Subject: Palletizing robot arm with carton gripper

We build end-of-line packing systems for food and feed plants, and want a palletizing robot arm of our own under a supply contract for 800 a year. Our controller cabinet drives it.

It must carry 185 kg, gripper included, at a reach of 3,143 mm, and keep the load level. Waist and arm should move at 120°/s or more and the tool at 360°/s. The waist needs a full turn, because stations stand all round it. Pallets stand on the floor, between 1.4 and 2.5 m from the waist's axis. A finished stack is 1,800 mm high, pallet included.

The first gripper takes one carton of 250 × 250 × 600 mm and 20 kg, lying or standing on end. Other tools will follow, so the tool face must be ISO 9409-1-125-6-M10. If power or air fails, neither arm nor carton may drop. ISO 10218-1 applies.

The halls are dusty and get wiped down: IP54. We provide three-phase 400 V, with a mean draw of 3 kW per arm, and 6 bar air through an 8 mm hose. The gearing must take fresh grease without being opened.

On the floor there is room for 1.5 × 1.3 m, fork and crane fittings included, and our fitters use M24 anchors. The whole machine may weigh 2,300 kg. It is moved by crane, or by a forklift with 150 × 50 mm forks set 950 mm apart between centres.

Our target price is €45,000 without the controller. We understand that you have milling, boring, turning, sheet metal, welding, assembly and painting in house. For the rest you have suppliers of castings, forgings, extrusions, mouldings, springs, gears, drives and pneumatics.

## Design

**What the pallet and the payload ask**

Two cases size the arm. The first is 185 kg at 3,143 mm: 185 × 9.81 × 3.143 = 5.7 kN m about the waist, before the arm's own weight. The second is the top layer at 2.5 m. A lying carton there sits 1,550 mm above the floor and must come in from above.

I take a 390 mm shoulder offset, a 1,220 mm lower arm, a 1,300 mm forearm and a 255 mm wrist offset. With the elbow's inside angle limited to 165°, they reach 3,143 mm.

**Why it stands on a riser**

The pedestal alone puts the shoulder at 1,110 mm. With the forearm at its upper limit of +10° and the tool at 2.5 m, the jaw tips would then rise to only 1,483 mm, which is too low. A welded riser of 297 mm lifts them to 1,780 mm and leaves 230 mm to lower the carton from above. A taller pedestal casting would do the same, but a frame of sawn hollow section and two plates should be cheaper and also spreads the load to eight M24 anchors.

**Level load without wrist motors**

A six-axis arm can keep the load level, but needs two more drives out at the wrist. Cartons only need turning about the vertical, so four axes do. Two levelling rods and a lever on the elbow hold the flange level.

The lever's legs and the wrist's horn are 585 mm long and rise at 30°. The upper rod then stays at least 20° from dead centre and the lower rod 16°. With vertical legs, the rods would pass through dead centre within the travel.

**Where the forearm's motor goes**

A motor and reducer at the elbow would weigh about 99 kg and add 99 × 9.81 × 1.22 = 1,185 N m to the lower arm's drive, which has no such reserve. The forearm's drive therefore sits at the shoulder and works through a 590 mm crank and a rear link. The forearm's tail is set 3° off its line, so the link stays about 17° or more from dead centre at both ends of travel. At peak torque the link carries 12,000 / (0.59 × sin 17°) = 70 kN.

**Four drives**

Three equal 5.5 kW motors serve waist, lower arm and forearm. The price decides that: one motor type bought 2,400 times a year. All motors run at 4,000 rpm into cycloidal reducers, which take shock and tilting load in one unit.

- Waist: ratio 160 gives 150°/s, rated at 145. With 185 kg at full reach the inertia is about 3,600 kg m² (estimate). The 12,000 N m peak brings that to speed in 0.76 s.
- Lower arm: ratio 170, 140°/s. The payload asks 185 × 9.81 × 1.22 = 2,214 N m, and with the links' weight about 5,290. The drive is rated at 5,500, its reducer at 7,000.
- Forearm: ratio 171, 140°/s. It needs about 2,980 N m and has 4,900.
- Flange: a 2.5 kW motor, ratio 55, 420°/s. A 185 kg layer of 1.2 × 0.8 m has 32 kg m², so the 1,200 N m peak brings it to speed in 32 × 7.33 / 1,200 = 0.20 s.

I leave out a spring balancer. That saves parts, but leaves the lower arm's drive only 4% above its worst holding torque. Each motor has a spring-closed brake. At the lower arm 70 N m × 170 = 11,900 N m, twice what it must hold.

**Iron below the elbow, aluminium beyond**

The mean draw of 3 kW makes far mass expensive. At full reach and speed each kilogram carries ½ × (2.53 × 3.143)² = 32 J, spent again on every swing. Forearm, lever, rods and wrist are therefore A356-T6. Pedestal, turret, lower arm, crank and rear link move less and are ductile iron.

All of these are sand cast. At 800 a year patterns pay off, while welded boxes would need jigs, long seams and stress relief before the same boring. That choice too serves the price. The shapes carry 1.2° draft and 4 mm of stock on machined faces.

The lower arm is a hollow box of about 231 × 218 mm with 10 mm walls. At a core window its section modulus is about 436 cm³, so the drive's full 15,500 N m alone gives 36 MPa in bending.

**A full turn that still has a stop**

A fixed stop and striker cannot pass each other, so they allow less than 360°. A dog that swings 35° each way lets the waist turn ±185° and stops it past 186°. It lands on a steel cup that folds in a crash. With 185 kg at full speed and reach that crash brings about 11.6 kJ. Polyurethane buffers lie 2° past the travel of the arm axes.

**Holding the carton**

One jaw is fixed; the other slides on two rails, with a gap of 330 to 230 mm. A 50 mm cylinder at 5.5 bar pulls with 0.55 × (1,963 − 314) = 907 N. At full reach and waist speed, weight and centrifugal force together are about 448 N, so the pads need a friction of 448 / 1,814 = 0.25, and more while the arm brakes. At 4 bar they would need 448 / 1,320 = 0.34, which leaves too little in hand against a thrown carton. Whether the carton bears 907 N, and the pads hold twice what braking asks, has to be tested.

A standing carton must stay below the gussets and hangs about 120 mm out of the jaws. A pilot-operated check valve in the closing port keeps the grip when air fails.

**Cables, air and dust**

Everything enters at a gasketed panel on the pedestal. Two sleeved trunks leave it through glands and rise through an 88 mm tube in the waist. Each has 800 mm of free length for the twist, 231° per metre. One trunk climbs the turret, follows the lower rod, loops into a hood on the elbow lever and passes through the hollow elbow shaft to the wrist. A rotary union passes air and signals to the tool. Lip seals and O-rings close the gearing.

**Building and greasing it**

The riser is welded and its top faced. Pedestal, waist reducer and turret follow. The crank goes in with its rear link, then the lower arm. The lower arm's reducer enters through the open right cheek, which a plate then closes. Forearm, wrist, rods, harness and gripper come last.

Each reducer has a grease nipple on its motor's side and an outlet plug on the far side. Lifting pockets have a clear opening of 168 × 68 mm and stand 956 mm apart; eyebolts beside them serve the crane.

**Check against the brief**

- 185 kg at 3,143 mm: reach met, if the larger buffers leave the elbow its 165°. The forearm's drive holds the load. The lower arm's has only the 4% named above, on estimated weights and before the forearm is thickened, so the links must be weighed to show that it holds the load. The forearm's life under it is missed, for its stress swings by about 60 MPa and not by 40 at most; that of the other castings is to be tested.
- Level load: met, for the rods are as long as the arms they follow (1,220 and 1,300 mm) and the legs all measure 585 mm.
- Speeds: met for single moves; 145, 140, 140 and 420°/s. How often the arm can repeat them with the full load is to be tested, since lifting it at full speed takes more than the motor's 5.5 kW.
- Full turn: met, 370°.
- Stack of 1,800 mm from 1.4 to 2.5 m: met for lying cartons, with 230 mm of lift at 2.5 m and 288 mm at 2.375 m, the middle of the outermost carton. A top layer of standing cartons leaves too little height to pass over neighbours, so its loading order is to be tested.
- Carton, lying or standing: size met, but the fixed jaw and its pad leave a gap of about 25 mm to the neighbouring carton on the pallet. Grip at full speed is to be tested.
- Nothing drops: brakes and check valve provided; to be tested.
- Tool face: met, with six M10 on a 125 mm circle, an 80 mm pilot and a 10 mm dowel hole. A locating pin pressed into its dowel hole stands 10 mm out, so every tool needs a hole for it.
- ISO 10218-1: missed, for the buffers of the lower arm and the elbow can't stop the loaded arm from full speed, nor can the waist's cup without the brake. The rest is to be tested.
- IP54 and 3 kW mean draw: to be tested.
- 400 V and 6 bar air on 8 mm hose: met, with 400 V motors, an inlet for that hose and a cylinder set to 5.5 bar.
- Fresh grease: met for all four reducers. The wrist, rear link and upper rod pivots have no grease ports, so their grease life is to be tested.
- Floor space: met, 1,340 × 1,150 mm over the bars that carry the fork pockets. M24 anchors: the eight 26 mm holes take them, but their load, also in a waist crash, has to be worked out.
- Mass: met by estimate, about 1,980 kg of the 2,300 allowed.
- Forks and crane: the pockets fit the forks, and eyebolts are provided. Whether the M20 eyebolts bear the weight at the slings' angle must be calculated before release. Balance and sling angles are to be tested with the arm folded.
- 800 a year: the processes are in house or with the brief's suppliers, save grinding (shims and spacers) and blackening, which still need a supplier. The machining hours are still to be added up.
- €45,000: not costed; parts and labour must be priced before release.

Weak spots remain. Without the brake, the folding cup and the striker's sliding take only 8.2 + 1.8 = 10.0 of the waist's 11.6 kJ (estimates). The cup must therefore grow to take 9.8 kJ. It then needs a crush test, and must be replaced after a crash. The thin buffers of the lower arm and the elbow only cushion an overrun that the brakes are already stopping. They must grow until they stop the loaded arm from full speed without the brakes; their size, and the travel they may cost the lower arm, have to be worked out. The stretched elbow can spare none, or the arm no longer reaches 3,143 mm. The forearm's buffers are sized for such a stop, but take 2.4 kJ against 2.2 (estimates), so they need a crash test. The forearm's stress swings by about 60 MPa in the hardest work (estimate), close to the alloy's fatigue limit, so it needs a fatigue test. A crack would drop the load, so its walls must also be thickened where the stress peaks, until the swing is 60 / 1.5 = 40 MPa at most, which leaves half as much again for flaws in the casting. How thick has to be worked out, for the lower arm's drive can hold only (5,500 − 5,290) / (9.81 × 1.22) = 17.5 kg more.

I have yet to put the larger cup, the larger buffers and the thicker forearm into the model that follows, and won't release it until all three are in.

design.py (build123d, millimetres) builds the pieces and their assembly, and ends with product, the parts list, where each made piece names the folder of its shop programs. Its other words: bodies: what moves as one, the first standing still; joins: how the copies of a body hold; joints: a tree, each at 0 in the pose drawn; stops: copies that meet at the end of a range; loops: pins that close a linkage; couples: gears, screws, belts and cables; followers: pushed along until they touch; order: each copy with the way it comes from, and how far; show: about six seconds of the product at work; stands: false if it is held, hung or bolted down; mounted: what a wall, door or bench holds; pushed: stays until it is moved on; yearly: how many are made in a year; spec: the ratings, loads, sizes and flows of such a product; drives: what moves each axis; tools: tool points with their payload; harnesses: wires and cables with their ends, holds and runs, cut to length; tolerances: datums, sizes and fits that matter, by piece. Part 1 of 6:

FILE: design.py
"""Four-axis palletizing robot (185 kg, reach 3143) on its pedestal and a welded riser, with a side clamp for one carton.

Links are built with x along the link, y across the robot (to its left) and z in the plane of the arm.
Round pieces are built along z.
"""

import math
from collections import defaultdict, namedtuple
from contextlib import contextmanager
from functools import cache

from build123d import *


# ---------------------------------------------------------------- kinds of size and feature

UP, DOWN = Vector(0, 0, 1), Vector(0, 0, -1)
LEFT, RIGHT = Vector(0, 1, 0), Vector(0, -1, 0)
FRONT, BACK = Vector(1, 0, 0), Vector(-1, 0, 0)
ORIGIN = Vector(0, 0, 0)

PITCH = {4: 0.7, 5: 0.8, 6: 1, 8: 1.25, 10: 1.5, 12: 1.75, 16: 2, 20: 2.5, 32: 1.5}
TAP_DRILL = {4: 3.3, 5: 4.2, 6: 5, 8: 6.8, 10: 8.5, 12: 10.2, 16: 14, 20: 17.5, 32: 30.5}
CLEARANCE = {4: 4.5, 5: 5.5, 6: 6.6, 8: 9, 10: 11, 12: 13.5, 16: 17.5, 20: 22}
COUNTERBORE = {4: 8, 5: 10, 6: 11, 8: 14, 10: 17.5, 12: 20, 16: 26, 20: 33}
HEAD = {4: (7, 3), 5: (8.5, 4), 6: (10, 5), 8: (13, 6), 10: (16, 8), 12: (18, 10), 16: (24, 14), 20: (30, 17)}  # across, key

Eye = namedtuple("Eye", "x z r")  # an outline runs round this circle; a plain (x, z, r) is a rounded corner
Bore = namedtuple("Bore", "name spots out d depth cored lead paired", defaults=(0, 0, False))  # flat-floored; a seat has a lead-in, and a paired one is finished in line with its mate
Spigot = namedtuple("Spigot", "name spots out d depth outside lead")
Groove = namedtuple("Groove", "name spots out d width bore lead", defaults=(0,))  # with a lead-in: a seat that is bored from behind
Land = namedtuple("Land", "name spots out width height depth")  # a rectangular face, cut down to the spots from that far out
Holes = namedtuple("Holes", "name spots out d depth thread full reamed", defaults=(0, 0, False))
Round = namedtuple("Round", "start outside inside", defaults=((),))  # steps of (diameter, z at which it ends)
Taper = namedtuple("Taper", "d end")  # a step that is a cone from the one before it to the one after
Teeth = namedtuple("Teeth", "module count low high shift", defaults=(0,))
Ring = namedtuple("Ring", "bore d width")
Sheet = namedtuple("Sheet", "thickness corners holes windows flaps", defaults=((), (), ()))  # holes: (x, y, diameter)
Flap = namedtuple("Flap", "start end angle corners holes", defaults=((),))  # bent up from an edge, inside radius one thickness


def polar(radius, degrees):
    return radius * math.cos(math.radians(degrees)), radius * math.sin(math.radians(degrees))


def reach(point, radius, degrees):
    """From a point, in the plane of the arm."""
    x, z = polar(radius, degrees)
    return point + Vector(x, 0, z)


def across(point, y):
    return Vector(point.X, y, point.Z)


def facing(at, out):
    out = Vector(out)
    return Plane(at, x_dir=FRONT if abs(out.X) < 1e-6 else LEFT if abs(out.Y) < 1e-6 else UP.cross(out), z_dir=out)


def evenly(count, first=0):
    return [first + 360 * k / count for k in range(count)]


def circle_of(at, out, d, angles):
    return [facing(at, out).from_local_coords(polar(d / 2, a)) for a in angles]


def grid(xs, ys, zs):
    return [Vector(x, y, z) for x in xs for y in ys for z in zs]


def shifted(spots, way):
    return [spot + way for spot in spots]


def flat(name, spots, out, d, cored=0, rise=6):
    """Round faces cut down to the spots."""
    return Bore(name, shifted(spots, out * rise), out, d, rise, cored)


def seat(name, at, out, d, depth):
    """A bored seat, H7, in a cored hole."""
    return Bore(name, [Vector(at)], out, d, depth, d - 3 * STOCK, LEAD_IN)


def tapped(name, spots, out, m, full, depth=0):
    return Holes(name, spots, out, TAP_DRILL[m], depth or full + 3 * PITCH[m], m, full)


def tapped_through(name, spots, out, m, wall):
    return tapped(name, spots, out, m, wall + 2.5 * PITCH[m])


def drilled(name, spots, out, m, wall):
    return Holes(name, spots, out, CLEARANCE[m], wall + 1)


def sunk(name, spots, out, m, wall, depth):
    return [Bore(name + " heads", spots, out, COUNTERBORE[m], depth), drilled(name, spots, out, m, wall)]


def tooling(spots, out, wall):
    """Holes that bolt a casting to its fixture"""
    return Holes("tooling holes", spots, out, 8, wall + 1)


def named(cuts, name):
    return next(cut for cut in cuts if cut.name == name)


# ---------------------------------------------------------------- skeleton and pose

SHOULDER = Vector(390, 0, 660)  # J2 and J3
FOOT_Z = SHOULDER.Z - 1110  # the pedestal's underside
LOWER_ARM = 1220
FOREARM = 1300
CRANK, CRANK_ANGLE = 590, 177  # crank and forearm tail, from the forearm's line
LEG, LEG_ANGLE = 585, 30  # legs of the elbow lever, turret bracket and wrist horn
J4_OFFSET, FLANGE_DROP = 255, 159
J1, J2, J3, J4 = -9, -27, -16, 12  # J2 from upright, forward; J3 from level, upward
J1_RANGE, J2_RANGE, J3_RANGE, J4_RANGE = (-185, 185), (-44, 100), (-126, 10), (-360, 360)

ELBOW = reach(SHOULDER, LOWER_ARM, 90 - J2)
WRIST = reach(ELBOW, FOREARM, J3)
TAIL = reach(ORIGIN, CRANK, CRANK_ANGLE)
FRONT_LEG = reach(ORIGIN, LEG, LEG_ANGLE)
REAR_LEG = reach(ORIGIN, LEG, 180 - LEG_ANGLE)
BRACKET = SHOULDER + REAR_LEG
J4_AXIS = FRONT * J4_OFFSET

# ---------------------------------------------------------------- shop sizes

DRAFT = math.tan(math.radians(1.2))
STOCK = 4  # on the machined faces of castings
PRINT = 30  # length of a core print
LEAD_IN = 1
EDGE_BREAK = 0.3  # on the square edges that machining leaves on a casting
PLATE_CHAMFER = 0.5  # round the connector panel and the gripper's deck
SLIP = 0.04  # off a shaft or spigot that slides into its bore
JOURNAL = 0.01  # between a bearing's ring and a seat on which it slides: g6 on a shaft, G7 in a housing
PIN_PRESS = 0.03  # on the shank of a locating pin
P7, R7 = {80: 79.95, 125: 124.93}, {80: 79.94, 110: 109.92, 125: 124.91}  # least bores for pressed rings: P7 in iron, R7 in aluminium
PILOT = 3  # depth of the recess that centres a reducer's carrier
BACKLASH = 0.06  # of the module, off each tooth

# ---------------------------------------------------------------- bought units, their insides

EYE_BEARING, EYE_SEAL = Ring(50, 80, 20), Ring(60, 80, 8)  # 32010
EYE_SHOULDER = Ring(72, 80, 8)  # between the cups, with room for both cages
EYE_NUT = Ring(50, 68, 14)  # GUK 50
ELBOW_BEARING, ELBOW_SEAL, FORK_SEAL = Ring(90, 125, 23), Ring(100, 125, 12), Ring(100, 115, 9)  # 32918
LEVER_SHOULDER, ELBOW_SHIM = Ring(116, 125, 8), Ring(90.2, 100, 2.5)
ELBOW_NUT = Ring(90, 120, 20)  # GUK 90
WRIST_BEARING, WRIST_SEAL, WRIST_SHIM = Ring(70, 110, 25), Ring(70, 100, 10), Ring(70.2, 80, 2.5)  # 32014
CRANK_BEARING, CRANK_SEAL, CRANK_SEAT = Ring(50, 90, 23), Ring(50, 80, 8), 89.96  # 22210, in an N7 bore; it runs in the J3 reducer's grease
J1_BEARING, J1_SUN_BEARING, LIP_SEAL = Ring(120, 150, 16), Ring(110, 140, 16), Ring(100, 120, 12)  # 61824, 61822
J4_BEARING, J4_SUN_BEARING, J4_SEAL = Ring(60, 78, 10), Ring(55, 72, 9), Ring(50, 65, 8)  # 61812, 61811
SHAFT_CAP = Ring(0, 62, 8)  # parts the right elbow bearing's grease from the cable way
Buffer = namedtuple("Buffer", "d height m")
BUFFER, LONG_BUFFER, CRANK_BUFFER, BUFFER_STUD = Buffer(50, 20, 10), Buffer(50, 35, 10), Buffer(80, 80, 12), 14
GLAND, GLAND_THREAD = Ring(23, 32, 32), 15  # M32 x 1.5 to EN 60423, its seal drawn shut on the trunk's sleeve

Plug = namedtuple("Plug", "thread pitch d standoff length")
MAIN_PLUG, WRIST_PLUG = Plug(40, 1.5, 46, 48, 56), Plug(23, 1, 34, 40, 46)
Motor = namedtuple("Motor", "square flange body cap pilot bolts m shaft shaft_length key end_screw plug")
MAIN_MOTOR = Motor(174, 18, 252, 52, 114.3, 200, 12, 35, 60, 10, 8, MAIN_PLUG)
WRIST_MOTOR = Motor(130, 12, 142, 40, 110, 145, 8, 24, 45, 8, 6, WRIST_PLUG)
BRAKE_LENGTH = 48
KEY_HEIGHT, KEY_PLAY = 3, 0.3  # above the shaft
KEY_SLIP = 0.05  # off each flank
ENCODER_PLUG_LENGTH = 36

# Cycloidal reducers: z = 0 is the carrier's bolting face, and the planets lie at the far end.
Reducer = namedtuple("Reducer", "d case flange_d flange case_bolts carrier_bolts output disc holder bearing pin_circle pins pin_d throw module sun planet gear bore eccentric")
Bolts = namedtuple("Bolts", "circle angles m")
J1_REDUCER = Reducer(456, (5, 129), 556, (102, 123), Bolts(526, [-24, -12, 0, 12, 24, 144, 156, 168, 180, 192, 264], 16), Bolts(350, evenly(18, 10), 16),
                     38, 23, 21, 14, 410, 50, 12, 2.4, 2.5, 54, 54, 16, 140, 80)
J2_REDUCER = Reducer(353, (5, 150), 410, (105, 135), Bolts(382, evenly(24), 12), Bolts(284, evenly(20), 16),
                     44, 23, 24, 14, 320, 40, 12, 2.4, 2.5, 12, 51, 14, 44, 62)
J3_REDUCER = Reducer(320, (6, 133), 376, (88, 113), Bolts(348, evenly(16), 16), Bolts(220, evenly(18, 10), 16),
                     38, 23, 20, 14, 292, 40, 12, 2.4, 2.5, 12, 51, 14, 44, 62)
J4_REDUCER = Reducer(180, (5, 68), 222, (5, 63), Bolts(204, evenly(12, -60)[:-1], 8), Bolts(140, evenly(6, 12) + evenly(6, 48), 8),
                     22, 12, 14, 6, 170, 40, 6, 1.2, 1.25, 54, 36, 10, 72, 28)
DISC_PLAY, DISC_WASHER = 0.1, 1.6  # on each face of a disc; between the two
PINION_SHIFT = 0.3

# ---------------------------------------------------------------- riser

FLOOR_HALF, FLOOR_PLATE, TOP_PLATE, TOP_STOCK = (670, 540), 20, 27, 30  # the top is faced flat after welding
RISER_CHAMFER = 1  # round both plates
BEAM_W, BEAM_H, BEAM_WALL = 150, 250, 8
FOOT_HALF = (547, 472)
ANCHORS = grid((-612, 612), (-480, -160, 160, 480), (FLOOR_PLATE,))
RISER_HEIGHT = FLOOR_PLATE + BEAM_H + TOP_PLATE

# ---------------------------------------------------------------- pedestal

FOOT, FOOT_AS_CAST, BASE_DECK, BASE_WALL = 36, 39, 173, 16  # the foot is spot faced under its bolts
FOOT_TOP = FOOT_Z + FOOT
WALL_FOOT, WALL_TOP = (456, 366), (420, 290)  # half length, half width
SIDE_OPENING = [(-345, FOOT_TOP, 20), (345, FOOT_TOP, 20), (290, 62, 60), (-290, 62, 60)]
END_OPENINGS = [(135, -110, 70), (152, -366, -222)]  # half width, z from and to
BASE_SEAT, BASE_BOSS_D, BASE_BOSS_BLEND, BASE_CEILING, BOLT_RIB_Z = 195, 440, 30, 149, 130
DECK_RIBS, DECK_RIB, DECK_RIB_Z = [a + half for a in (0, 22, 50, 90, 130, 158) for half in (0, 180)], 18, 100  # angles, thickness, lower edge
J1_OUTLET = Vector(62, 0, BASE_CEILING)  # between the cable tube and the carrier's bore
BOX_BACK, BOX_Y, BOX_HALF, BOX_TOP = -543, -243, 84, 76
PANEL_HALF, PANEL_Z = 72, (-385, 70)
BOX_MOUTH, GASKET, GASKET_SQUEEZED = (-51, 51, PANEL_Z[0] + 24, PANEL_Z[1] - 22), 3, 2  # closed-cell foam
SOCKET_Z = (-100, -20)
GLANDS, GLAND_WALL = grid((-410,), (BOX_Y,), SOCKET_Z), 26  # one behind each socket, in the box's closed back wall
THIN, SHEET, THICK = 2, 3, 4
FOOT_BOLTS = grid((-510, 510), (-385, 385), (FOOT_TOP,)) + grid((-440, 440), (-437, 437), (FOOT_TOP,))
FOOT_DOWELS = [Vector(-512, -440, FOOT_Z), Vector(512, 440, FOOT_Z)]
PANEL_SCREWS = grid((BOX_BACK,), (BOX_Y - 62, BOX_Y + 62), (-374, -270, -165, sum(SOCKET_Z) / 2, 58))
# The waist's swinging stop. Past 186 degrees the striker lays the dog on a steel crush cup, which bears the drive's peak torque (50 kN) at a third
# of its yield. In a crash the cup folds at about 250 kN and is solid on its anvil after 33 mm, at 198 degrees, with the dog still in the striker's way.
# Cup 8.2 kJ, brake 2.3 and the striker's sliding 1.8 take the 11.6 kJ of 185 kg at full speed and reach, rotor included. The cup is then replaced.
DOG_PIVOT, DOG_SWING = Vector(-436, 0, 222), 35
DOG_LENGTH, DOG_HALF, DOG_THICKNESS, DOG_BORE, DOG_SPIGOT, DOG_HEAD = 204, 20, 30, 30, 30, 16
CUP_D, CUP_WALL, CUP_SKIRT, CUP_LENGTH, CUP_AT = 50, 4.5, 48, 62, 142  # the last is its place along the dog
ANVIL_THICKNESS, ANVIL_HALF, ANVIL_Z = 40, 34, (125, 178, 226, 268)  # levels of its root, of its buttress from and to, and of its top
ANVIL_ROOT = [(-46, -22, 16), (36, -8, 16), (42, 116, 20), (-46, 40, 16)]  # from the cup's seat: along the dog, and away from it
DOG_LUG, GUARD_X, GUARD_TOP = (-490, -380, -82, 82, 140, 204), -458, 304
BASE_CLAMPS = grid((-335,), (BOX_Y - 44,), SOCKET_Z)  # in line with the glands
FORK_BAR_X, FORK_BAR_Y, FORK_BAR_Z, FORK_BAR_THICKNESS = (-275, 320), (126, 575), 178, 25
FORK_BAR_SCREWS, EYEBOLT_Y = (150, 225), 295
POCKET_W, POCKET_H, POCKET_WALL, POCKET_LENGTH, POCKET_Y = 180, 80, 6, 100, 478

# ---------------------------------------------------------------- turret

J1_FACE = BASE_SEAT + J1_REDUCER.flange[1]
SKIRT_D, SKIRT_Z, DOME_D, DOME_TOP = 586, (303, 342), 424, 400
J1_GEAR, J1_PINION_TEETH = Teeth(3, 94, 335, 359), 30
J1_MOTOR_ANGLE, J1_MOTOR_SEAT = 232, 437
J1_MOTOR_AT = Vector(*polar(J1_GEAR.module * (J1_GEAR.count + J1_PINION_TEETH) / 2, J1_MOTOR_ANGLE), J1_MOTOR_SEAT)
J1_BEARING_Z, J1_SEAL_Z = 364, 384
J2_CHEEK_D, J2_CHEEK_BORE, J2_CHEEK_Y = 514, 416, (-266, -144)
J2_MOTOR_Y, J2_CARRIER_Y, J2_RIM_Y = -290, -255, -286
J2_PLATE_BOLTS = Bolts(458, evenly(10, 18), 12)
J2_PLATE_DOWELS = Bolts(J2_PLATE_BOLTS.circle, (72, 252), 16)  # with the screws' friction they hold three times the drive's peak
J3_CHEEK_D, J3_CARRIER_Y, J3_POCKET_Y, J3_MOTOR_Y = 398, 92, 270, 300
J3_PLATE_D, J3_PLATE_RIM, J3_OPENING, J3_PLATE_BOLTS = 318, 14, 282, Bolts(299, evenly(16, 11.25), 8)  # lets the cutter in behind the cheek
J3_FACE = J3_CARRIER_Y + J3_REDUCER.flange[1]
FRAME_Y, ROD_BOSS_Y, ROD_BOSS_D = (242, 282), (236, 288), 128
TURRET_WALL = 15
CHEEK_PAD = SHOULDER + Vector(0, -250, 261)  # the stump of a foot that steadies the casting on the mill
CHEEK_LUG = Vector(118, -250, 620)
J1_BOSS_D, J1_BOSS_Z, J1_SIDE_PLUG_Z, J1_SIDE_PLUG_WAY = 176, 335, 380, Vector(*polar(1, 228))
TURRET_BEAM = [(110, 306, 20), (272, 306, 60), (452, 380, 20), (452, 428, 15), (290, 428, 60), (110, 392, 20)]
BEAM_TOOLING, BEAM_BOSS_D, BEAM_BOSS_Z = grid((345,), (-118, 118), (430,)), 26, (334, 358)  # the drill meets the beam's sloping floor on a flat boss
J2_WEB = [(20, 320, 10), (272, 308, 60), (450, 382, 60), (540, 520, 20), (160, 680, 20), (128, 450, 120)]
LEFT_FRAME = [(-150, 320, 12), (272, 309, 60), (474, 410, 60), (540, 640, 20), (390, 854, 20), (5, 854, 50), Eye(BRACKET.X, BRACKET.Z, 61), (-140, 690, 200)]
FRAME_WINDOW = [(-20, 405, 30), (150, 405, 30), (190, 560, 80), (185, 735, 60), (-20, 735, 60)]
FRAME_RECESS = [(-120, 760, 12), (190, 760, 12), (250, 836, 8), (-8, 836, 50), (-60, 880, 12), (-140, 880, 12)]
BACK_STOP, FRONT_STOP = (270, 28), (250, -58)  # radius from the shoulder, angle from the lower arm's line
OVERRUN = 2  # degrees past the range at which the buffers are met
BACK_STOP_ANGLE = 90 - J2_RANGE[0] + OVERRUN + BACK_STOP[1]
FRONT_STOP_ANGLE = 90 - J2_RANGE[1] - OVERRUN + FRONT_STOP[1]
LOW_STOP, HIGH_STOP, J3_STOP_Y = (240, -102), (310, 23), 141  # radius from the shoulder, angle from the crank's line


def stop_seat(size, radius, angle, turn, ys):
    """Where buffers stand whose faces lie on a ray from the shoulder, and the way they look."""
    return reach(reach(SHOULDER, radius, angle), -size.height, angle + turn), reach(ORIGIN, 1, angle + turn), ys


J2_STOPS = [stop_seat(BUFFER, BACK_STOP[0], BACK_STOP_ANGLE, -90, (-92, -36)), stop_seat(BUFFER, FRONT_STOP[0], FRONT_STOP_ANGLE, 90, (-72, 8))]
J3_STOPS = [stop_seat(CRANK_BUFFER, LOW_STOP[0], CRANK_ANGLE + J3_RANGE[0] - OVERRUN + LOW_STOP[1], 90, (J3_STOP_Y,)),
            stop_seat(CRANK_BUFFER, HIGH_STOP[0], CRANK_ANGLE + J3_RANGE[1] + OVERRUN + HIGH_STOP[1], -90, (J3_STOP_Y,))]
LOW_STOP_ROOT = [(0, -42, 4), (0, 42, 4), (-72, 66, 8), (-112, 4, 8)]  # from its seat, x the way the buffer looks: it takes both walls of the beam
STRIKER = [(284, -14, 10), (326, -30, 10), (326, 30, 10), (284, 14, 10)]  # its wedge flanks throw the dog over from either cup, at any friction up to 0.8
STRIKER_Z = DOG_PIVOT.Z + 2, DOG_PIVOT.Z + DOG_THICKNESS + 4
STRIKER_GUSSET = (280.5, 330, -48, 48), STRIKER_Z[1], (280.5, 376, -110, 110), 354
FRAME_RIBS = [[(-146, 330, 6), (-118, 330, 6), (-112, 690, 200), (-132, 905, 6), (-162, 905, 6), (-136, 690, 200)], [(-124, 822, 6), (-124, 846, 6), (250, 800, 6), (240, 774, 6)]]
DECK_CLAMPS = [Vector(62, -165, 404), Vector(30, 172, 404)]
POST_CLAMPS, GUARD_POST_AT = grid((-85,), (286,), (570, 680)), Vector(108, FRAME_Y[1], 382)

# ---------------------------------------------------------------- lower arm (z points to its back)

HUB_D, HUB_Y = 436, (J2_CARRIER_Y + J2_REDUCER.flange[1], 56)
HUB_FLOOR, HUB_WEB, HUB_BLEND = -84, 22, 20  # the web carries the support shaft's boss, and is blended into it
ARM_MID, ARM_WALL = -20, 10
ARM_SIDE = [(60, -173, 20), (920, -173, 400), (1110, -122, 300), Eye(LOWER_ARM, 0, 83), (1100, 80, 300), (880, 74, 300), (740, 45, 400), (330, 45, 300), (60, 90, 20)]
ARM_PLAN = [(0, -114, 5), (225, -114, 60), (300, -136, 60), (780, -136, 600), (1040, -156, 600), (1400, -156, 5),
            (1400, 228, 5), (1080, 228, 300), (950, 212, 120), (785, 95, 90), (330, 95, 80), (235, 50, 60), (0, 50, 5)]
FRONT_WINDOWS, BACK_WINDOWS, WINDOW = (356, 578, 800), (483, 680), (120, 86)
FRONT_BUFFERS = grid((955,), (-20, 90), (-172,))
BACK_BUFFER_WAY = reach(ORIGIN, 1, 83)  # square to the forearm's tail when the arm is stretched
BACK_BUFFERS = [reach(Vector(985, 20, 81), step, 173) for step in (95, 0)]
FORK_BOSSES = grid((1075,), (-96, 168), (92,)) + [Vector(1097, 168, 92)]
ZERO_MARK = Vector(LOWER_ARM - 34, -91, 100)  # the lug at which the forearm is zeroed
ARM_PAD = Vector(353, ARM_MID, 58)
FORK_ROOT = 1085
ELBOW_MID = 36  # the middle of fork and forearm; the next sizes count from it
ELBOW_HUB, ELBOW_GAP, ELBOW_CUP, ELBOW_EAR = 102, 113, 150, 200
ELBOW_EAR_D, ELBOW_CAP_D = 174, 160
ELBOW_CONE = ELBOW_CUP + ELBOW_BEARING.width
LEVER_CONE = LEVER_SHOULDER.width / 2 + ELBOW_BEARING.width  # from the middle of the lever's pair of bearings to either back face
LEVER_PAIR_Y = ELBOW_MID + ELBOW_CONE + (ELBOW_CUP - ELBOW_HUB) + LEVER_CONE  # past a spacer
ELBOW_NUT_Y = LEVER_PAIR_Y + LEVER_CONE + ELBOW_SEAL.width + 2  # past the outer seal's sleeve

# ---------------------------------------------------------------- crank and rear link

CRANK_HUB_D, CRANK_HUB_Y, CRANK_ARM_Y = 372, (62, 176), (108, 144)
CRANK_BEARING_Y, CRANK_CORED = CRANK_HUB_Y[0] + CRANK_SEAL.width + 1, CRANK_SEAL.d - 3 * STOCK
CRANK_SIDE = [Eye(0, 0, 178), (400, -52, 500), Eye(CRANK, 0, 60), (400, 52, 500)]
CRANK_LUG = [(170, 0, 10), (284, 0, 10), (262, 80, 40), (50, 215, 10)]  # lug and heel: x runs along the face that meets the buffer
CRANK_HEEL = [(263, 0, 10), (355, 0, 10), (350, -120, 10), (220, -80, 10)]
LUG_HALF = 34
CRANK_RECESS = [(215, -84, 14), (365, -36, 14), (365, 36, 14), (215, 84, 14)]
CRANK_GAP = [(494, 100, 15), (494, -12, 30), (430, -60, 15), (430, -100, 15), (690, -100, 15), (690, 100, 15)]
LINK_MID, LINK_EYE_D, LINK_EYE_HALF, LINK_HALF, LINK_WEB = 72, 124, 38, 32, 14
FORK_Y = (-6, 26, 116, 146)  # right ear, gap, left ear
FORK_PAD, PIN_TIP_D = 31, 36
WASHER_D, WASHER_SEAT = 44, FORK_Y[0] + 15  # the pin's end washer lies flush in the right ear
LINK_SIDE = [Eye(0, 0, 44), (120, 14, 200), (270, 68, 250), (950, 68, 250), (1100, 14, 200), Eye(LOWER_ARM, 0, 44), (980, 205, 200), (240, 205, 200)]
LINK_RECESS = [(128, 34, 10), (268, 83, 265), (585, 83, 14), (585, 190, 14), (245, 190, 185), (100, 98, 10)]

# ---------------------------------------------------------------- forearm

FORE_WALL = 15
FORE_SIDE = [Eye(TAIL.X, TAIL.Z, 59), (-445, 52, 80), (-385, 32, 60), (-142, 57.5, 50), Eye(0, 0, 100), (182, 146, 140), (1090, -62, 300),
             Eye(FOREARM, 0, 68), (1100, 62, 300), (262, 305, 300), (-235, 305, 300), (-440, 140, 300)]
FORE_PLAN = [(-750, -6, 5), (-440, -6, 200), (-240, -57, 200), (300, -57, 900), (1100, -46, 900), (1450, -46, 5),
             (1450, 142, 5), (1190, 142, 200), (1080, 124, 200), (300, 129, 900), (-300, 129, 300), (-440, 142, 300), (-750, 142, 5)]
TOP_WINDOWS = [(437, 254), (732, 169), (1030, 82)]
BOTTOM_WINDOWS = [(450, 85), (730, 20), (1000, -41)]
TAIL_WINDOWS = [(-290, 260, (84, 104)), (-176, 52, (60, 104))]  # the lower one lies clear of where the back buffers land
FORE_WINDOW = (90, 60)
SIDE_PAD, SIDE_PAD_Y = (-105, 105, 110, 288), -60
HUMP_PADS, END_PADS, PAD_HOLES = grid((-30, 150), (ELBOW_MID,), (310,)), [Vector(-415, 66, 170), Vector(1180, 44, 86)], (-48, 0, 48)
PAD_RELIEF = (16, 116)  # cored under each hump pad, so that the wall stays even
TOP_BOSS = Vector(610, ELBOW_MID, 216)
TIE_BRIDGE, TIE_SLOPE = Vector(400, ELBOW_MID, 165), -15
TIE_POST_AT = Vector(920, 109, 50)  # in a tooling hole of the left wall
NOSE_SLOT, NOSE_SLOT_CORNER = (0, 100), 30  # the cable's way between the nose's cheeks, its corners well rounded
FORE_CORE_PLAN = [(x, min(y, NOSE_SLOT[1] + FORE_WALL) if x > 1100 else y, r) for x, y, r in FORE_PLAN]  # the left wall thickens into its cheek
WRIST_MID = 60  # the middle of the wrist's fork; the next sizes count from it
STUB_FLOOR, NOSE, WRIST_GAP, WRIST_CUP, WRIST_EAR = 94, 110, 118, 136, 190
WRIST_EAR_D, WRIST_CAP_D = 152, 148

# ---------------------------------------------------------------- lever and rods

LEVER_Y, LEVER_HUB_Y, LEVER_HUB_D = (242, 308), ELBOW_NUT_Y - 1, 244
LEVER_LEG = [Eye(0, 0, 104), Eye(LEG, 0, 52)]
LEG_RECESS = [(140, -78, 16), (505, -45, 14), (505, 45, 14), (140, 78, 16)]
HOOD_ANGLE, HOOD_HALF, HOOD_HEIGHT = 142, 68, 116
HOOD_X = (-92, 5, 165, 215)  # foot of the slope, its top, end of the walls, end of the roof
HOOD_SCREWS = Bolts(208, [50, 130, 230, 310], 6)
HUB_FLAT, HUB_FLAT_ANGLE = 93, 90 - J2_RANGE[0] + 2 * OVERRUN  # the lower rod passes it while J2 squeezes its back buffers by half
PIN_RECESS, PIN_FLANGE_D, PIN_PILOT = 6, 100, 26
PIN_SCREWS, LINK_PIN_SCREWS = Bolts(78, evenly(8), 8), Bolts(88, evenly(8), 10)
LEVER_CAP_D, LEVER_CAP_Y, LEVER_CAP_SCREWS = 99, LEVER_Y[1] - 12, Bolts(82, evenly(8, 22.5), 6)
EYE_STANDOFF, EYE_LENGTH, SEAL_SIDE, ROD_EYE_D = 8, 80, 31, 104  # the seat on the seal's side is that deep
ROD_HALF, ROD_WEB, ROD_TOOLING = 25, 12, 85  # a tooling hole lies that far from each eye
HORN_Y = (127, 172)
LOWER_ROD_Y, UPPER_ROD_Y = (314, 358), (186, 228)
ROD_CLAMPS = (210, 340, 940, 1070)  # along the lower rod
COVER_HALF, COVER_WALL, COVER_SCREWS = (42, 44), 15, grid((-35, 35), (-32, 32), (0,))  # the walls beside the two high clamps, across the rod and along it
EYE_CAP, EYE_CAP_WALL, EYE_CAP_HEAD, EYE_CAP_PROUD = Ring(0, 80.3, 10), 2.5, 82, 1  # rubber: its skirt is squeezed in the bore, its head lies on the lead-in
EYE_CAP_BEAD, CAP_GROOVE, CAP_GROOVE_AT = 81.5, Ring(79, 82, 3), 4.5  # the groove begins that far inside the eye
EYE_PLUGS = (12, EYE_LENGTH - 16)  # from the seal's face: one on each side of the bearings

# ---------------------------------------------------------------- wrist

J4_CARRIER_Z = -133
J4_FACE = J4_CARRIER_Z + J4_REDUCER.flange[1]
DISH_D, DISH_TOP, J4_MOTOR_SEAT = 240, 8, 18
J4_GEAR, J4_PINION_TEETH = Teeth(2, 80, -54, -40), 40
J4_MOTOR_AT = Vector(J4_OFFSET, -J4_GEAR.module * (J4_GEAR.count + J4_PINION_TEETH) / 2, J4_MOTOR_SEAT)
J4_BEARING_Z, J4_SEAL_Z = -36, -22
WRIST_CLAMP = Vector(160, WRIST_MID, 12)
UNION_SCREWS = Bolts(82, evenly(3, 30), 5)
HORN_POST = (278, 308, 128, 166)  # x from and to, y from and to
WALL_RIBS, STRUT_HOLE = [(213, 209), (279, 194)], Vector(420, 78, 30)
WRIST_BRACKET_AT, WRIST_BRACKET_SCREWS = Vector(293, 168, 0), (85, 155)
TOOL_BOLTS, TOOL_PILOT, TOOL_DOWEL = Bolts(125, evenly(6, 30), 10), 80, 10  # ISO 9409-1-125-6-M10

# ---------------------------------------------------------------- gripper, from the flange's face

ADAPTER_HEIGHT, ADAPTER_D, ADAPTER_SCREWS = 119, 96, Bolts(76, evenly(6, 30), 8)
DECK_PILOT, DECK_DOWEL = 4, FRONT * ADAPTER_SCREWS.circle / 2  # the adapter stands in a recess of the deck, on a pin
DECK_X, JAW_HALF, DECK_THICKNESS = (-155, 255), 120, 20
DECK_UNDER = -ADAPTER_HEIGHT - DECK_THICKNESS
JAW_TIP, PAD_TOP, PAD = -770, -385, 5
FIXED_JAW_X, MOVING_JAW_X = (-140, -120), (220, 232)
PLATE = 12
RAIL_X, RAIL_Y, RAIL_W, RAIL_H = (35, 255), 62, 23, 22  # size 25
BLOCK_X, BLOCK_L, BLOCK_W, GUIDE_H = 188, 84, 48, 36
CARRIAGE_X, CARRIAGE_TOP = (120, 232), DECK_UNDER - GUIDE_H
RIB_Z, RIB_DEPTH, RIB_Y = (-632, -192), 40, 84
CYLINDER_Z, CYLINDER_SIDE, CYLINDER_BORE, CYLINDER_LENGTH = -202, 66, 50, 145
JAW_RANGE, ROD_END = (-100, 0), -32  # gap 330 to 230: 20 past the carton, of which jaws and deck give 7
COUPLER_D, COUPLER_LENGTH = 32, 50
VALVE_AT, JUNCTION_AT, SENSOR_AT = Vector(200, -85, -ADAPTER_HEIGHT), Vector(-146, -55, -ADAPTER_HEIGHT), Vector(-22, -80, DECK_UNDER)
TIE_MOUNTS = {"supply": (88, 5, 90), "signals": (66, -10, 90), "close front": (170, 90, 0), "close back": (-90, 90, 0), "open front": (170, 112, 0), "open back": (-110, 112, 0)}  # x, y, turn

Clamp = namedtuple("Clamp", "bore height")
TRUNK_CLAMP, HIGH_CLAMP, LOW_CLAMP = Clamp(23, 44), Clamp(18, 44), Clamp(18, 16)
CLAMP_SCREWS, CLAMP_WIDTH, CLAMP_CAP = 38, 24, 5
TIE_POST_HEIGHT = 40


# ---------------------------------------------------------------- shapes that many pieces share

def outline(corners, inset=0):
    """A face bounded by straights and tangent arcs, drawn in by inset all round."""
    if sum(a[0] * b[1] - b[0] * a[1] for a, b in zip(corners, corners[1:] + corners[:1])) < 0:
        corners = corners[::-1]
    headings = []
    for a, b in zip(corners, corners[1:] + corners[:1]):
        growth = b[2] * isinstance(b, Eye) - a[2] * isinstance(a, Eye)
        headings.append(math.atan2(b[1] - a[1], b[0] - a[0]) - math.asin(growth / math.dist(a[:2], b[:2])))
    arcs = []
    for k, corner in enumerate(corners):
        turn = (headings[k] - headings[k - 1]) % math.tau
        if turn > math.pi and not isinstance(corner, Eye):
            turn -= math.tau
        inward = [Vector(-math.sin(headings[k - 1] + turn * t), math.cos(headings[k - 1] + turn * t)) for t in (0, 0.5, 1)]
        centre, radius = Vector(corner[:2]), corner[2] - inset
        if not isinstance(corner, Eye):
            radius = max(radius, 4) if turn > 0 else min(-corner[2] - inset, -4)
            centre += inward[1] * (inset + radius) / math.cos(turn / 2)
        arcs.append([centre - way * radius for way in inward])
    with BuildSketch() as sketch:
        with BuildLine():
            for arc, following in zip(arcs, arcs[1:] + arcs[:1]):
                ThreePointArc(*arc)
                Line(arc[2], following[0])
        make_face()
    return sketch.sketch


def box(a0, a1, b0, b1, radius):
    return [(a0, b0, radius), (a1, b0, radius), (a1, b1, radius), (a0, b1, radius)]


def swung(corners, degrees):
    """An outline turned about its origin."""
    spots = [Vector(c[:2]).rotate(Axis.Z, degrees) for c in corners]
    return [Eye(p.X, p.Y, c[2]) if isinstance(c, Eye) else (p.X, p.Y, c[2]) for p, c in zip(spots, corners)]


def slab(corners, low, high, widest, edge=0, inset=0, pull=LEFT, plan=None):
    """A cast body from low to high along the pull, drafted both ways from its widest level, with rounded edges. A plan shapes its two sides."""
    widest = min(max(widest, low), high)
    with BuildPart() as body:
        for level in sorted({low, widest, high}):
            with BuildSketch(Plane.XY.offset(level) if pull == UP else Plane.XZ.offset(-level)):
                add(outline(corners, inset + DRAFT * abs(level - widest)))
        loft(ruled=True)
        if plan:
            extrude(outline(plan, inset), amount=1000, both=True, mode=Mode.INTERSECT)
        if edge:
            sides = {e for f in body.faces() if abs(f.normal_at().dot(pull)) > 0.3 for e in f.edges()}
            fillet([e for f in body.faces() if abs(f.normal_at().dot(pull)) < 0.3 for e in f.edges() if e in sides], edge)
    return body.part


def polygon(corners):
    """A face through (x, y) corners; a third figure rounds that corner."""
    with BuildSketch() as sketch:
        with BuildLine():
            Polyline([p[:2] for p in corners], close=True)
        make_face()
        for radius in {p[2] for p in corners if len(p) > 2 and p[2]}:
            fillet([sketch.vertices().sort_by_distance(p[:2])[0] for p in corners if p[2:] == (radius,)], radius)
    return sketch.sketch


def spun(profile, at=ORIGIN, out=UP):
    """A solid of revolution through (radius, height) corners."""
    with BuildPart() as body:
        with BuildSketch(Plane.XZ):
            add(polygon(profile))
        revolve(axis=Axis.Z)
    return body.part if (at, out) == (ORIGIN, UP) else facing(at, out) * body.part


def boss(centre, d, low, high, widest, edge=0, pull=LEFT):
    """A round cast body or core, drafted like a slab."""
    widest = min(max(widest, low), high)
    wall = [(d / 2 - DRAFT * abs(level - widest), level, edge * (level in (low, high))) for level in sorted({low, widest, high})]
    return spun([(0, low), *wall, (0, high)], centre - pull * centre.dot(pull), pull)


def crown(d, from_parting):
    """A drafted boss's radius at the high edge of a port in its side."""
    return d / 2 - DRAFT * (abs(from_parting) - 8)


def pad(at, out, length, width, depth, radius=8):
    """A raised seat whose face lies at a point; its root runs into the body below."""
    with BuildPart() as body:
        with BuildSketch(facing(at, out)):
            RectangleRounded(length, width, radius)
        extrude(amount=-depth, taper=-2)
        fillet(body.faces().sort_by(Axis(at, out))[-1].edges(), 2)
    return body.part


def strut(foot, foot_z, head, head_z):
    """A leaning bar or buttress, between two level sections (x from and to, y from and to)."""
    with BuildPart() as bar:
        for section, z in ((foot, foot_z), (head, head_z)):
            with BuildSketch(Plane.XY.offset(z)):
                add(outline(box(*section, 7)))
        loft(ruled=True)
    return bar.part


def cutter(cut):
    """What one machined feature takes away, below its mouth at the origin, or for a land above its face there."""
    if isinstance(cut, Land):
        return block(-cut.width / 2, cut.width / 2, -cut.height / 2, cut.height / 2, 0, cut.depth)
    r = cut.d / 2
    if isinstance(cut, Groove):
        mouth = [(r, cut.lead - cut.width), (r + cut.lead, -cut.width)] if cut.lead else [(r, -cut.width)]
        return spun([(0, 0), (r, 0), *mouth, (0, -cut.width)])
    if isinstance(cut, Spigot):
        return spun([(r - cut.lead, 0), (cut.outside / 2, 0), (cut.outside / 2, -cut.depth), (r, -cut.depth), (r, -cut.lead)])
    if isinstance(cut, Bore):
        mouth = [(r + cut.lead, 0), (r, -cut.lead)] if cut.lead else [(r, 0)]
        return spun([(0, 0), *mouth, (r, -cut.depth), (0, -cut.depth)])
    mouth = [(cut.thread / 2, 0), (cut.thread / 2, -cut.full), (r, -cut.full)] if cut.thread else [(r, 0)]
    return spun([(0, 0), *mouth, (r, -cut.depth), (0, -cut.depth - 0.6 * r)])


def machined(blank, cuts):
    """The blank after its faces, bores and holes are cut."""
    with BuildPart() as piece:
        add(blank, clean=False)
        add([facing(spot, cut.out) * tool for cut, tool in zip(cuts, map(cutter, cuts)) for spot in cut.spots], mode=Mode.SUBTRACT)
    return piece.part


def contour(start, steps, side, chamfer=0.8, root=0.4):
    """(radius, z, corner radius) along a turned outside (side 1) or inside (-1): edges chamfered, roots as the tool's nose leaves them."""
    points, z = [], start
    for k, (d, end) in enumerate(steps):
        if d and not isinstance(steps[k], Taper):
            rises = [math.inf if n in (-1, len(steps)) else 0 if isinstance(steps[n], Taper) else side * (d - steps[n][0]) / 2 for n in (k - 1, k + 1)]
            sharp = max(rises) < 0 or side < 0 and d < 20  # a groove, or a drilled hole
            for level, way, rise in zip((z, end), (1, -1), rises):
                c = min(chamfer, rise / 2)
                points += [(d / 2, level, 0)] if sharp else [(d / 2 - side * c, level, 0), (d / 2, level + way * c, 0)][::way] if rise > 0 else [(d / 2, level, root)]
        z = end
    return points


def turned(size):
    """A stepped round piece."""
    end = size.outside[-1][1]
    with BuildPart() as piece:
        add(spun([(0, size.start), *contour(size.start, size.outside, 1), (0, end)]))
        if size.inside:
            bore = contour(size.start, size.inside, -1)
            add(spun([(0, bore[0][1]), *bore, (0, bore[-1][1])]), mode=Mode.SUBTRACT)
    return piece.part


def tip_d(teeth):
    return teeth.module * (teeth.count + 2 + 2 * teeth.shift)


@cache
def toothed(module, count, shift):
    """The outline of a hobbed 20 degree gear, a gap on +x; its tips stand just over size."""
    pitch, angle, nose = module * count / 2, math.radians(20), 0.2 * module
    root, tip, base = pitch - (1.25 - shift) * module, pitch + (1.02 + shift) * module, pitch * math.cos(angle)
    gap = module * (math.pi / 4 - shift * math.tan(angle) + BACKLASH / 2)
    corner = gap - (pitch - root) * math.tan(angle) - nose * math.tan(math.pi / 4 - angle / 2)

    def half_gap(r):
        pressure = math.acos(min(base / r, 1))
        widths = [gap / pitch + math.tan(pressure) - pressure - math.tan(angle) + angle] if r > base and r > root + 0.4 * module else [0]
        for roll in (k * module / pitch / 50 for k in range(-250, 251)):
            x, y = root + nose, corner + pitch * roll
            cosine = (r * r + x * x + y * y - nose * nose) / (2 * r * math.hypot(x, y))
            if cosine < 1:
                widths.append(math.atan2(y, x) - roll + math.acos(cosine))
        return math.degrees(max(widths))

    flank = [(root, math.degrees(corner / pitch))] + [(r, half_gap(r)) for r in (root + (tip - root) * t for t in (0.02, 0.07, 0.15, 0.28, 0.45, 0.7, 1))]
    with BuildLine() as tooth:
        Spline([polar(r, -w) for r, w in reversed(flank)])
        Line(polar(root, -flank[0][1]), polar(root, flank[0][1]))
        Spline([polar(r, w) for r, w in flank])
        Line(polar(tip, flank[-1][1]), polar(tip, 360 / count - flank[-1][1]))
    return Face(Wire([edge.rotate(Axis.Z, a) for a in evenly(count) for edge in tooth.wire().order_edges()]))


def wheel(teeth):
    with BuildPart() as body:
        with BuildSketch(Plane.XY.offset(teeth.low)):
            add(toothed(teeth.module, teeth.count, teeth.shift))
        extrude(amount=teeth.high - teeth.low)
    return body.part


def block(x0, x1, y0, y1, z0, z1, radius=0, along=Axis.Z):
    with BuildPart() as body:
        with Locations((x0, y0, z0)):
            Box(x1 - x0, y1 - y0, z1 - z0, align=Align.MIN)
        if radius:
            fillet(body.edges().filter_by(along), radius)
    return body.part


def rod(d, low, high, at=ORIGIN, out=UP, bore=0):
    return spun([(bore / 2, low), (d / 2, low), (d / 2, high), (bore / 2, high)], Vector(at), out)


def blank(corners, holes=(), windows=()):
    """A flat outline, by its corners or its diameter, with its holes and windows."""
    with BuildSketch() as sketch:
        if isinstance(corners, list):
            add(polygon(corners))
        else:
            Circle(corners / 2)
        for x, y, d in holes:
            with Locations((x, y)):
                Circle(d / 2, mode=Mode.SUBTRACT)
        for opening in windows:
            add(polygon(opening), mode=Mode.SUBTRACT)
    return sketch.sketch


def folded(sheet):
    """Cut sheet lying on z = 0. A flap stands to the left of its edge; its corners count along the edge and away from the bend."""
    t = sheet.thickness
    with BuildPart() as piece:
        extrude(blank(sheet.corners, sheet.holes, sheet.windows), amount=t, dir=UP)
        for flap in sheet.flaps:
            start, edge = Vector(flap.start), Vector(flap.end) - Vector(flap.start)
            hinge = Axis(start + UP * 2 * t, edge)
            with BuildSketch(Plane(start, x_dir=edge, z_dir=edge.cross(UP))):
                Rectangle(edge.length, t, align=Align.MIN)
            revolve(axis=hinge, revolution_arc=flap.angle)
            normal = UP.rotate(Axis(ORIGIN, edge), flap.angle)
            with BuildSketch(Plane(hinge.position - normal * 2 * t, x_dir=edge, z_dir=normal)):
                add(blank(flap.corners, flap.holes))
            extrude(amount=t)
    return piece.part


def chamfered(plate, size, *sides):
    """A plate with a chamfer round its outline, on those sides."""
    with BuildPart() as piece:
        add(plate)
        chamfer([edge for side in sides for edge in piece.faces().sort_by(Axis(ORIGIN, side))[-1].outer_wire().edges()], size)
    return piece.part


def cored(body, cores):
    """A casting as it leaves the sand."""
    with BuildPart() as casting:
        add(body, clean=False)
        add(cores, mode=Mode.SUBTRACT)
    return casting.part


def clamp_top(size):
    return size.height + size.bore / 2 + CLAMP_CAP


def clamp_holes(name, spots, out, row, full=12):
    return tapped(name, [spot + row * side * CLAMP_SCREWS / 2 for spot in spots for side in (-1, 1)], out, 6, full)


def bolt_circle(at, out, bolts):
    """Angles count about +y or +z, whichever way the holes are entered."""
    return circle_of(at, LEFT if out.Y else UP, bolts.circle, bolts.angles)


def motor_cuts(axis, motor, at, out, wall, turn=0):
    return [seat(axis + " motor pilot", at, out, motor.pilot, wall),
            tapped(axis + " motor screws", circle_of(at, out, motor.bolts, evenly(4, 45 + turn)), out, motor.m, motor.m + 8, motor.m + 11)]


def carrier_d(size):
    return size.pin_circle - 4


def carrier_cuts(size, at, out, rim, cored):
    """The recess that centres a reducer's carrier; its floor lies at that point."""
    mouth = [at + out * PILOT]
    return [flat("carrier rim", mouth, out, rim, cored), Bore("carrier seat", mouth, out, carrier_d(size), PILOT, cored, 0.5)]


def rod_pin_cuts(name, at, out, wall):
    """The seat of a flanged rod pin in a boss whose face lies at that point."""
    floor = at - out * PIN_RECESS
    return [flat(name + " boss", [at], out, ROD_BOSS_D + 8),
            Bore(name + " recess", [at], out, PIN_FLANGE_D + 1, PIN_RECESS),
            Bore(name + " pilot", [floor], out, PIN_TIP_D, wall - PIN_RECESS + 1, 22, LEAD_IN),
            tapped(name + " screws", bolt_circle(floor, out, PIN_SCREWS), out, PIN_SCREWS.m, 24, wall)]


def paired_seats(name, at, out, length, depth, shoulder, fits):
    """A cup's seat from each end of a hub, the first that deep, and the shoulder between them."""
    d, core = fits[shoulder.d], shoulder.bore - 3 * STOCK
    return [Bore(name + " seat", [at], out, d, depth, core, LEAD_IN, True), Bore(name + " shoulder", [at - out * depth], out, shoulder.bore, shoulder.width + 1, core),
            Bore(name + " back seat", [at - out * length], -out, d, length - depth - shoulder.width, core, LEAD_IN, True)]


def eye_cuts(name, at, out, length, depth, d, fits):
    """A rod's or link's eye from the face at that point."""
    return [flat(name + " face", [at], out, d + 8, 60), flat(name + " back", [at - out * length], -out, d + 8, 60), *paired_seats(name, at, out, length, depth, EYE_SHOULDER, fits)]


def fork_cuts(centre):
    """Both ears of a fork of the rear link; its pin enters from the left."""
    face = across(centre, FORK_Y[3])
    return [flat("link pin boss", [face], LEFT, 124, 44), seat("link pin collar", face, LEFT, EYE_SEAL.bore, FORK_Y[3] - FORK_Y[2] + 1),
            flat("spacer seat", [across(centre, FORK_PAD)], LEFT, 58, 22, STOCK),
            Bore("washer recess", [across(centre, FORK_Y[0])], RIGHT, WASHER_D + 1, WASHER_SEAT - FORK_Y[0], 22),
            Bore("link pin tip", [across(centre, WASHER_SEAT)], RIGHT, PIN_TIP_D, FORK_PAD - WASHER_SEAT + STOCK, 22, 0.5),
            tapped("link pin screws", bolt_circle(face, LEFT, LINK_PIN_SCREWS), LEFT, LINK_PIN_SCREWS.m, 20)]

def fork_core(corners, centre, parting):
    with BuildPart() as core:
        add(slab(corners, FORK_Y[1], FORK_Y[2], parting, 8))
        add(boss(centre, 54, FORK_Y[1] - 1, FORK_PAD + 3, 0), mode=Mode.SUBTRACT)
        add(boss(centre, 52, LINK_MID, FORK_Y[3] + PRINT, parting))
        add(boss(centre, 28, FORK_Y[0] - PRINT, LINK_MID, parting))
    return core.part


def window(x, y, z0, z1, size, radius):
    """The print of a hollow link's core, where it passes through the wall."""
    with BuildPart() as core:
        with BuildSketch(Plane((x, y, z0 - 1))):
            length, width = size[0] / 2, size[1] / 2
            lean = 2 * DRAFT * width
            with BuildLine():
                for side in (-1, 1):
                    FilletPolyline((-length, 0), (lean - length, side * width), (length - lean, side * width), (length, 0), radius=radius)
            make_face()
        extrude(amount=z1 - z0 + 2)
        with BuildSketch(Plane.YZ.offset(x)):
            Polygon((y, z0), (y + size[1], z0 + lean), (y + size[1], z1 - lean), (y, z1), (y - size[1], z1 - lean), (y - size[1], z0 + lean), align=None)
        extrude(amount=size[0], both=True, mode=Mode.INTERSECT)
    return core.part


# ---------------------------------------------------------------- pedestal

def centred(half, radius):
    return box(-half[0], half[0], -half[1], half[1], radius)


def tower(inset, low, high):
    """The pedestal's tapering body between two levels, or the room inside it."""
    with BuildPart() as body:
        for z in (low, high):
            with BuildSketch(Plane.XY.offset(z)):
                half = [foot + (top - foot) * (z - FOOT_TOP) / (BASE_DECK - FOOT_TOP) - inset for foot, top in zip(WALL_FOOT, WALL_TOP)]
                RectangleRounded(2 * half[0], 2 * half[1], 44 - inset)
        loft(ruled=True)
        fillet(body.edges().group_by(Axis.Z)[-1], 36 - inset)
    return body.part


def by_cup(side, along, away):
    """A place on the level of a crush cup's axis, counted from its seat."""
    return DOG_PIVOT + Vector(CUP_AT + along, side * (DOG_HALF + CUP_LENGTH + away), DOG_THICKNESS / 2).rotate(Axis.Z, side * DOG_SWING)


def anvil(side):
    """Stands behind a crush cup."""
    def plan(corners):
        return [(*tuple(by_cup(side, along, away))[:2], r) for along, away, r in corners]

    head = plan(box(-ANVIL_HALF, ANVIL_HALF, -STOCK, ANVIL_THICKNESS + STOCK, 8))
    with BuildPart() as body:
        for corners, z in zip((plan(ANVIL_ROOT), plan(ANVIL_ROOT), head, head), ANVIL_Z):
            with BuildSketch(Plane.XY.offset(z)):
                add(outline(corners, DRAFT * (z - ANVIL_Z[2])))
        loft(ruled=True)
    return body.part


@cache
def pedestal_body():
    rim = BASE_BOSS_D / 2
    with BuildPart() as body:
        add(slab(centred(FOOT_HALF, 25), FOOT_Z - STOCK, FOOT_Z + FOOT_AS_CAST, FOOT_Z - STOCK, pull=UP))
        add(tower(0, FOOT_TOP, BASE_DECK))
        fillet([e for e in body.edges().group_by(Axis.Z)[2] if abs(e.center().X) < 500 and abs(e.center().Y) < 400], 36)
        add(spun([(0, BASE_DECK), (rim + 14, BASE_DECK), (rim, BASE_SEAT + STOCK), (0, BASE_SEAT + STOCK)]))
        fillet([e for e in body.edges().filter_by(GeomType.CIRCLE) if abs(e.radius - rim - 14) < 0.1], BASE_BOSS_BLEND)
        add(block(BOX_BACK + 2, -400, BOX_Y - BOX_HALF, BOX_Y + BOX_HALF, FOOT_Z + 10, BOX_TOP, 12, Axis.X))
        add(block(BOX_BACK - STOCK, BOX_BACK + 10, BOX_Y - PANEL_HALF - 2, BOX_Y + PANEL_HALF + 2, PANEL_Z[0] - 2, PANEL_Z[1] + 2, 8, Axis.X))
        add(block(*DOG_LUG, 10))
        add(boss(DOG_PIVOT, 72, DOG_LUG[4] + 1, DOG_PIVOT.Z + STOCK, DOG_LUG[4], 0, UP))
        for side in (-1, 1):
            add(anvil(side))
        for spot in FORK_BAR_SEATS:
            add(pad(spot + UP * STOCK, UP, 64, 112, 20, 12))
    return body.part


@cache
def pedestal_cores():
    ring = J1_REDUCER.carrier_bolts.circle / 2
    with BuildPart() as room:
        add(tower(BASE_WALL, FOOT_Z - PRINT, BASE_CEILING))
        add(spun([(ring - 22, BASE_DECK), (ring - 17, BOLT_RIB_Z - 2.5), (ring + 20, BOLT_RIB_Z - 2.5, 3), (ring + 22, DECK_RIB_Z - 2, 4), (ring + 22 + DECK_RIB, DECK_RIB_Z - 2, 4),
                  (ring + 26 + DECK_RIB, BASE_DECK)]), mode=Mode.SUBTRACT)
        for angle in DECK_RIBS:
            add(slab(swung(box(ring + 26, FOOT_HALF[0], -DECK_RIB / 2, DECK_RIB / 2, 5), angle), DECK_RIB_Z, BASE_DECK, BASE_DECK, 3, pull=UP), mode=Mode.SUBTRACT)
        for side in (-1, 1):
            add(boss(by_cup(side, 0, 4), 128, BOLT_RIB_Z - 14, BASE_DECK, BASE_DECK, 10, UP), mode=Mode.SUBTRACT)
        add(pad((GLANDS[0] + GLANDS[1]) / 2, FRONT, 52, 134, 24, 20), mode=Mode.SUBTRACT)
        add(pad((BASE_CLAMPS[0] + BASE_CLAMPS[1]) / 2, LEFT, 32, 142, 36), mode=Mode.SUBTRACT)
        extrude(Plane.XZ * outline(SIDE_OPENING).moved(Pos(0, 4)), amount=FOOT_HALF[1] + PRINT, both=True)
        for half, low, high in END_OPENINGS:
            extrude(Plane.YZ * outline(box(-half, half, low, high, 70)), amount=FOOT_HALF[0], both=True)
        add(boss(ORIGIN, 94, 100, BASE_SEAT + PRINT, 0, 0, UP))
    with BuildPart() as connector_box:
        add(block(BOX_BACK + 20, -466, BOX_Y - BOX_HALF + 14, BOX_Y + BOX_HALF - 14, PANEL_Z[0] + 10, BOX_TOP - 14, 10, Axis.X))
        add(block(BOX_BACK - PRINT, BOX_BACK + 30, BOX_Y + BOX_MOUTH[0], BOX_Y + BOX_MOUTH[1], *BOX_MOUTH[2:], 8, Axis.X))
        add(block(-480, GLANDS[0].X - GLAND_WALL, BOX_Y - 66, BOX_Y + 66, -130, BOX_TOP - 18, 20, Axis.X))
    return [room.part, connector_box.part]


CUP_SEATS = [(by_cup(side, 0, 0), by_cup(side, 0, 0) - by_cup(side, 0, 1)) for side in (-1, 1)]
FORK_BAR_SEATS = grid(FORK_BAR_X, (-sum(FORK_BAR_SCREWS) / 2, sum(FORK_BAR_SCREWS) / 2), (FORK_BAR_Z,))
J1_CARRIER_SCREWS = bolt_circle(UP * BOLT_RIB_Z, DOWN, J1_REDUCER.carrier_bolts)
GUARD_SCREW_Z = DOG_LUG[5] - 18
PEDESTAL_CUTS = [
    tooling(bolt_circle(UP * (BASE_SEAT + STOCK), UP, J1_REDUCER.carrier_bolts), UP, BASE_SEAT - BOLT_RIB_Z + 2 * STOCK),  # drilled out for the carrier screws
    tooling(grid((-250, 0, 250), (-440, 440), (FOOT_Z + FOOT_AS_CAST,)), UP, FOOT_AS_CAST + STOCK + 1),
    *[tooling(grid((out.X * (WALL_FOOT[0] + 4),), (-100, 100), (-166, -384)), out, 44) for out in (FRONT, BACK)],
    flat("underside", [UP * FOOT_Z], DOWN, 1460),
    *carrier_cuts(J1_REDUCER, UP * BASE_SEAT, UP, BASE_BOSS_D + 16, 80),
    seat("tube seat", UP * BASE_SEAT, UP, LIP_SEAL.bore, BASE_SEAT - BASE_CEILING + 1),
    tapped_through("J1 grease outlet", [Vector(J1_OUTLET.X, 0, BASE_SEAT)], UP, 10, BASE_SEAT - BASE_CEILING),
    flat("stop dog seat", [DOG_PIVOT], UP, 76),
    Bore("dog pin seat", [DOG_PIVOT], UP, DOG_BORE, DOG_SPIGOT, 0, LEAD_IN),
    flat("fork bar seats", FORK_BAR_SEATS, UP, 124),
    Land("panel face", [Vector(BOX_BACK, BOX_Y, sum(PANEL_Z) / 2)], BACK, 2 * PANEL_HALF + 8, PANEL_Z[1] - PANEL_Z[0] + 8, STOCK),
    *[Land("cup seat", [at], out, 3 * ANVIL_HALF, 2 * (ANVIL_Z[3] - at.Z) + 2, 3 * STOCK + 2) for at, out in CUP_SEATS],
    drilled("carrier screws", bolt_circle(UP * BASE_SEAT, UP, J1_REDUCER.carrier_bolts), UP, 16, BASE_SEAT - BOLT_RIB_Z + STOCK),
    Groove("carrier screw seats", J1_CARRIER_SCREWS, UP, COUNTERBORE[16], 6, CLEARANCE[16]),
    drilled("foot bolts", shifted(FOOT_BOLTS, DOWN * FOOT), DOWN, 20, FOOT_AS_CAST),
    Groove("foot bolt seats", FOOT_BOLTS, DOWN, 32, 6, CLEARANCE[20]),
    Holes("foot dowels", FOOT_DOWELS, DOWN, 16, FOOT_AS_CAST + 5, reamed=True),
    tapped("dog screw", [DOG_PIVOT + DOWN * DOG_SPIGOT], UP, 16, 30),
    *[drilled("cup screw", [at - out * ANVIL_THICKNESS], -out, 8, ANVIL_THICKNESS) for at, out in CUP_SEATS],
    *[Land("cup screw seat", [at - out * ANVIL_THICKNESS + UP * 12], -out, 3 * ANVIL_HALF, 40, STOCK) for at, out in CUP_SEATS],
    tapped_through("fork bar screws", grid(FORK_BAR_X, [side * y for side in (-1, 1) for y in FORK_BAR_SCREWS], (FORK_BAR_Z,)), UP, 16, FORK_BAR_Z - BASE_CEILING),
    tapped("panel screws", PANEL_SCREWS, BACK, 6, 12, 16),
    tapped_through("glands", shifted(GLANDS, BACK * GLAND_WALL), BACK, GLAND.d, GLAND_WALL),
    *[tapped("guard screws", grid((GUARD_X - 10, GUARD_X + 10), (out.Y * DOG_LUG[3],), (GUARD_SCREW_Z,)), out, 6, 12) for out in (LEFT, RIGHT)],
    clamp_holes("clamp screws", BASE_CLAMPS, LEFT, UP),
]


def make_pedestal():
    return machined(cored(pedestal_body(), pedestal_cores()), PEDESTAL_CUTS)


# ---------------------------------------------------------------- turret

def striker():
    with BuildPart() as body:
        add(strut(*STRIKER_GUSSET))
        add(slab(STRIKER, STRIKER_Z[0], STRIKER_Z[1] + 8, STRIKER_Z[1] + 8, 3, pull=UP))
        fillet(body.faces().filter_by(Plane.XY).sort_by(Axis.Z)[1].inner_wires()[0].edges(), 3)
    return body.part
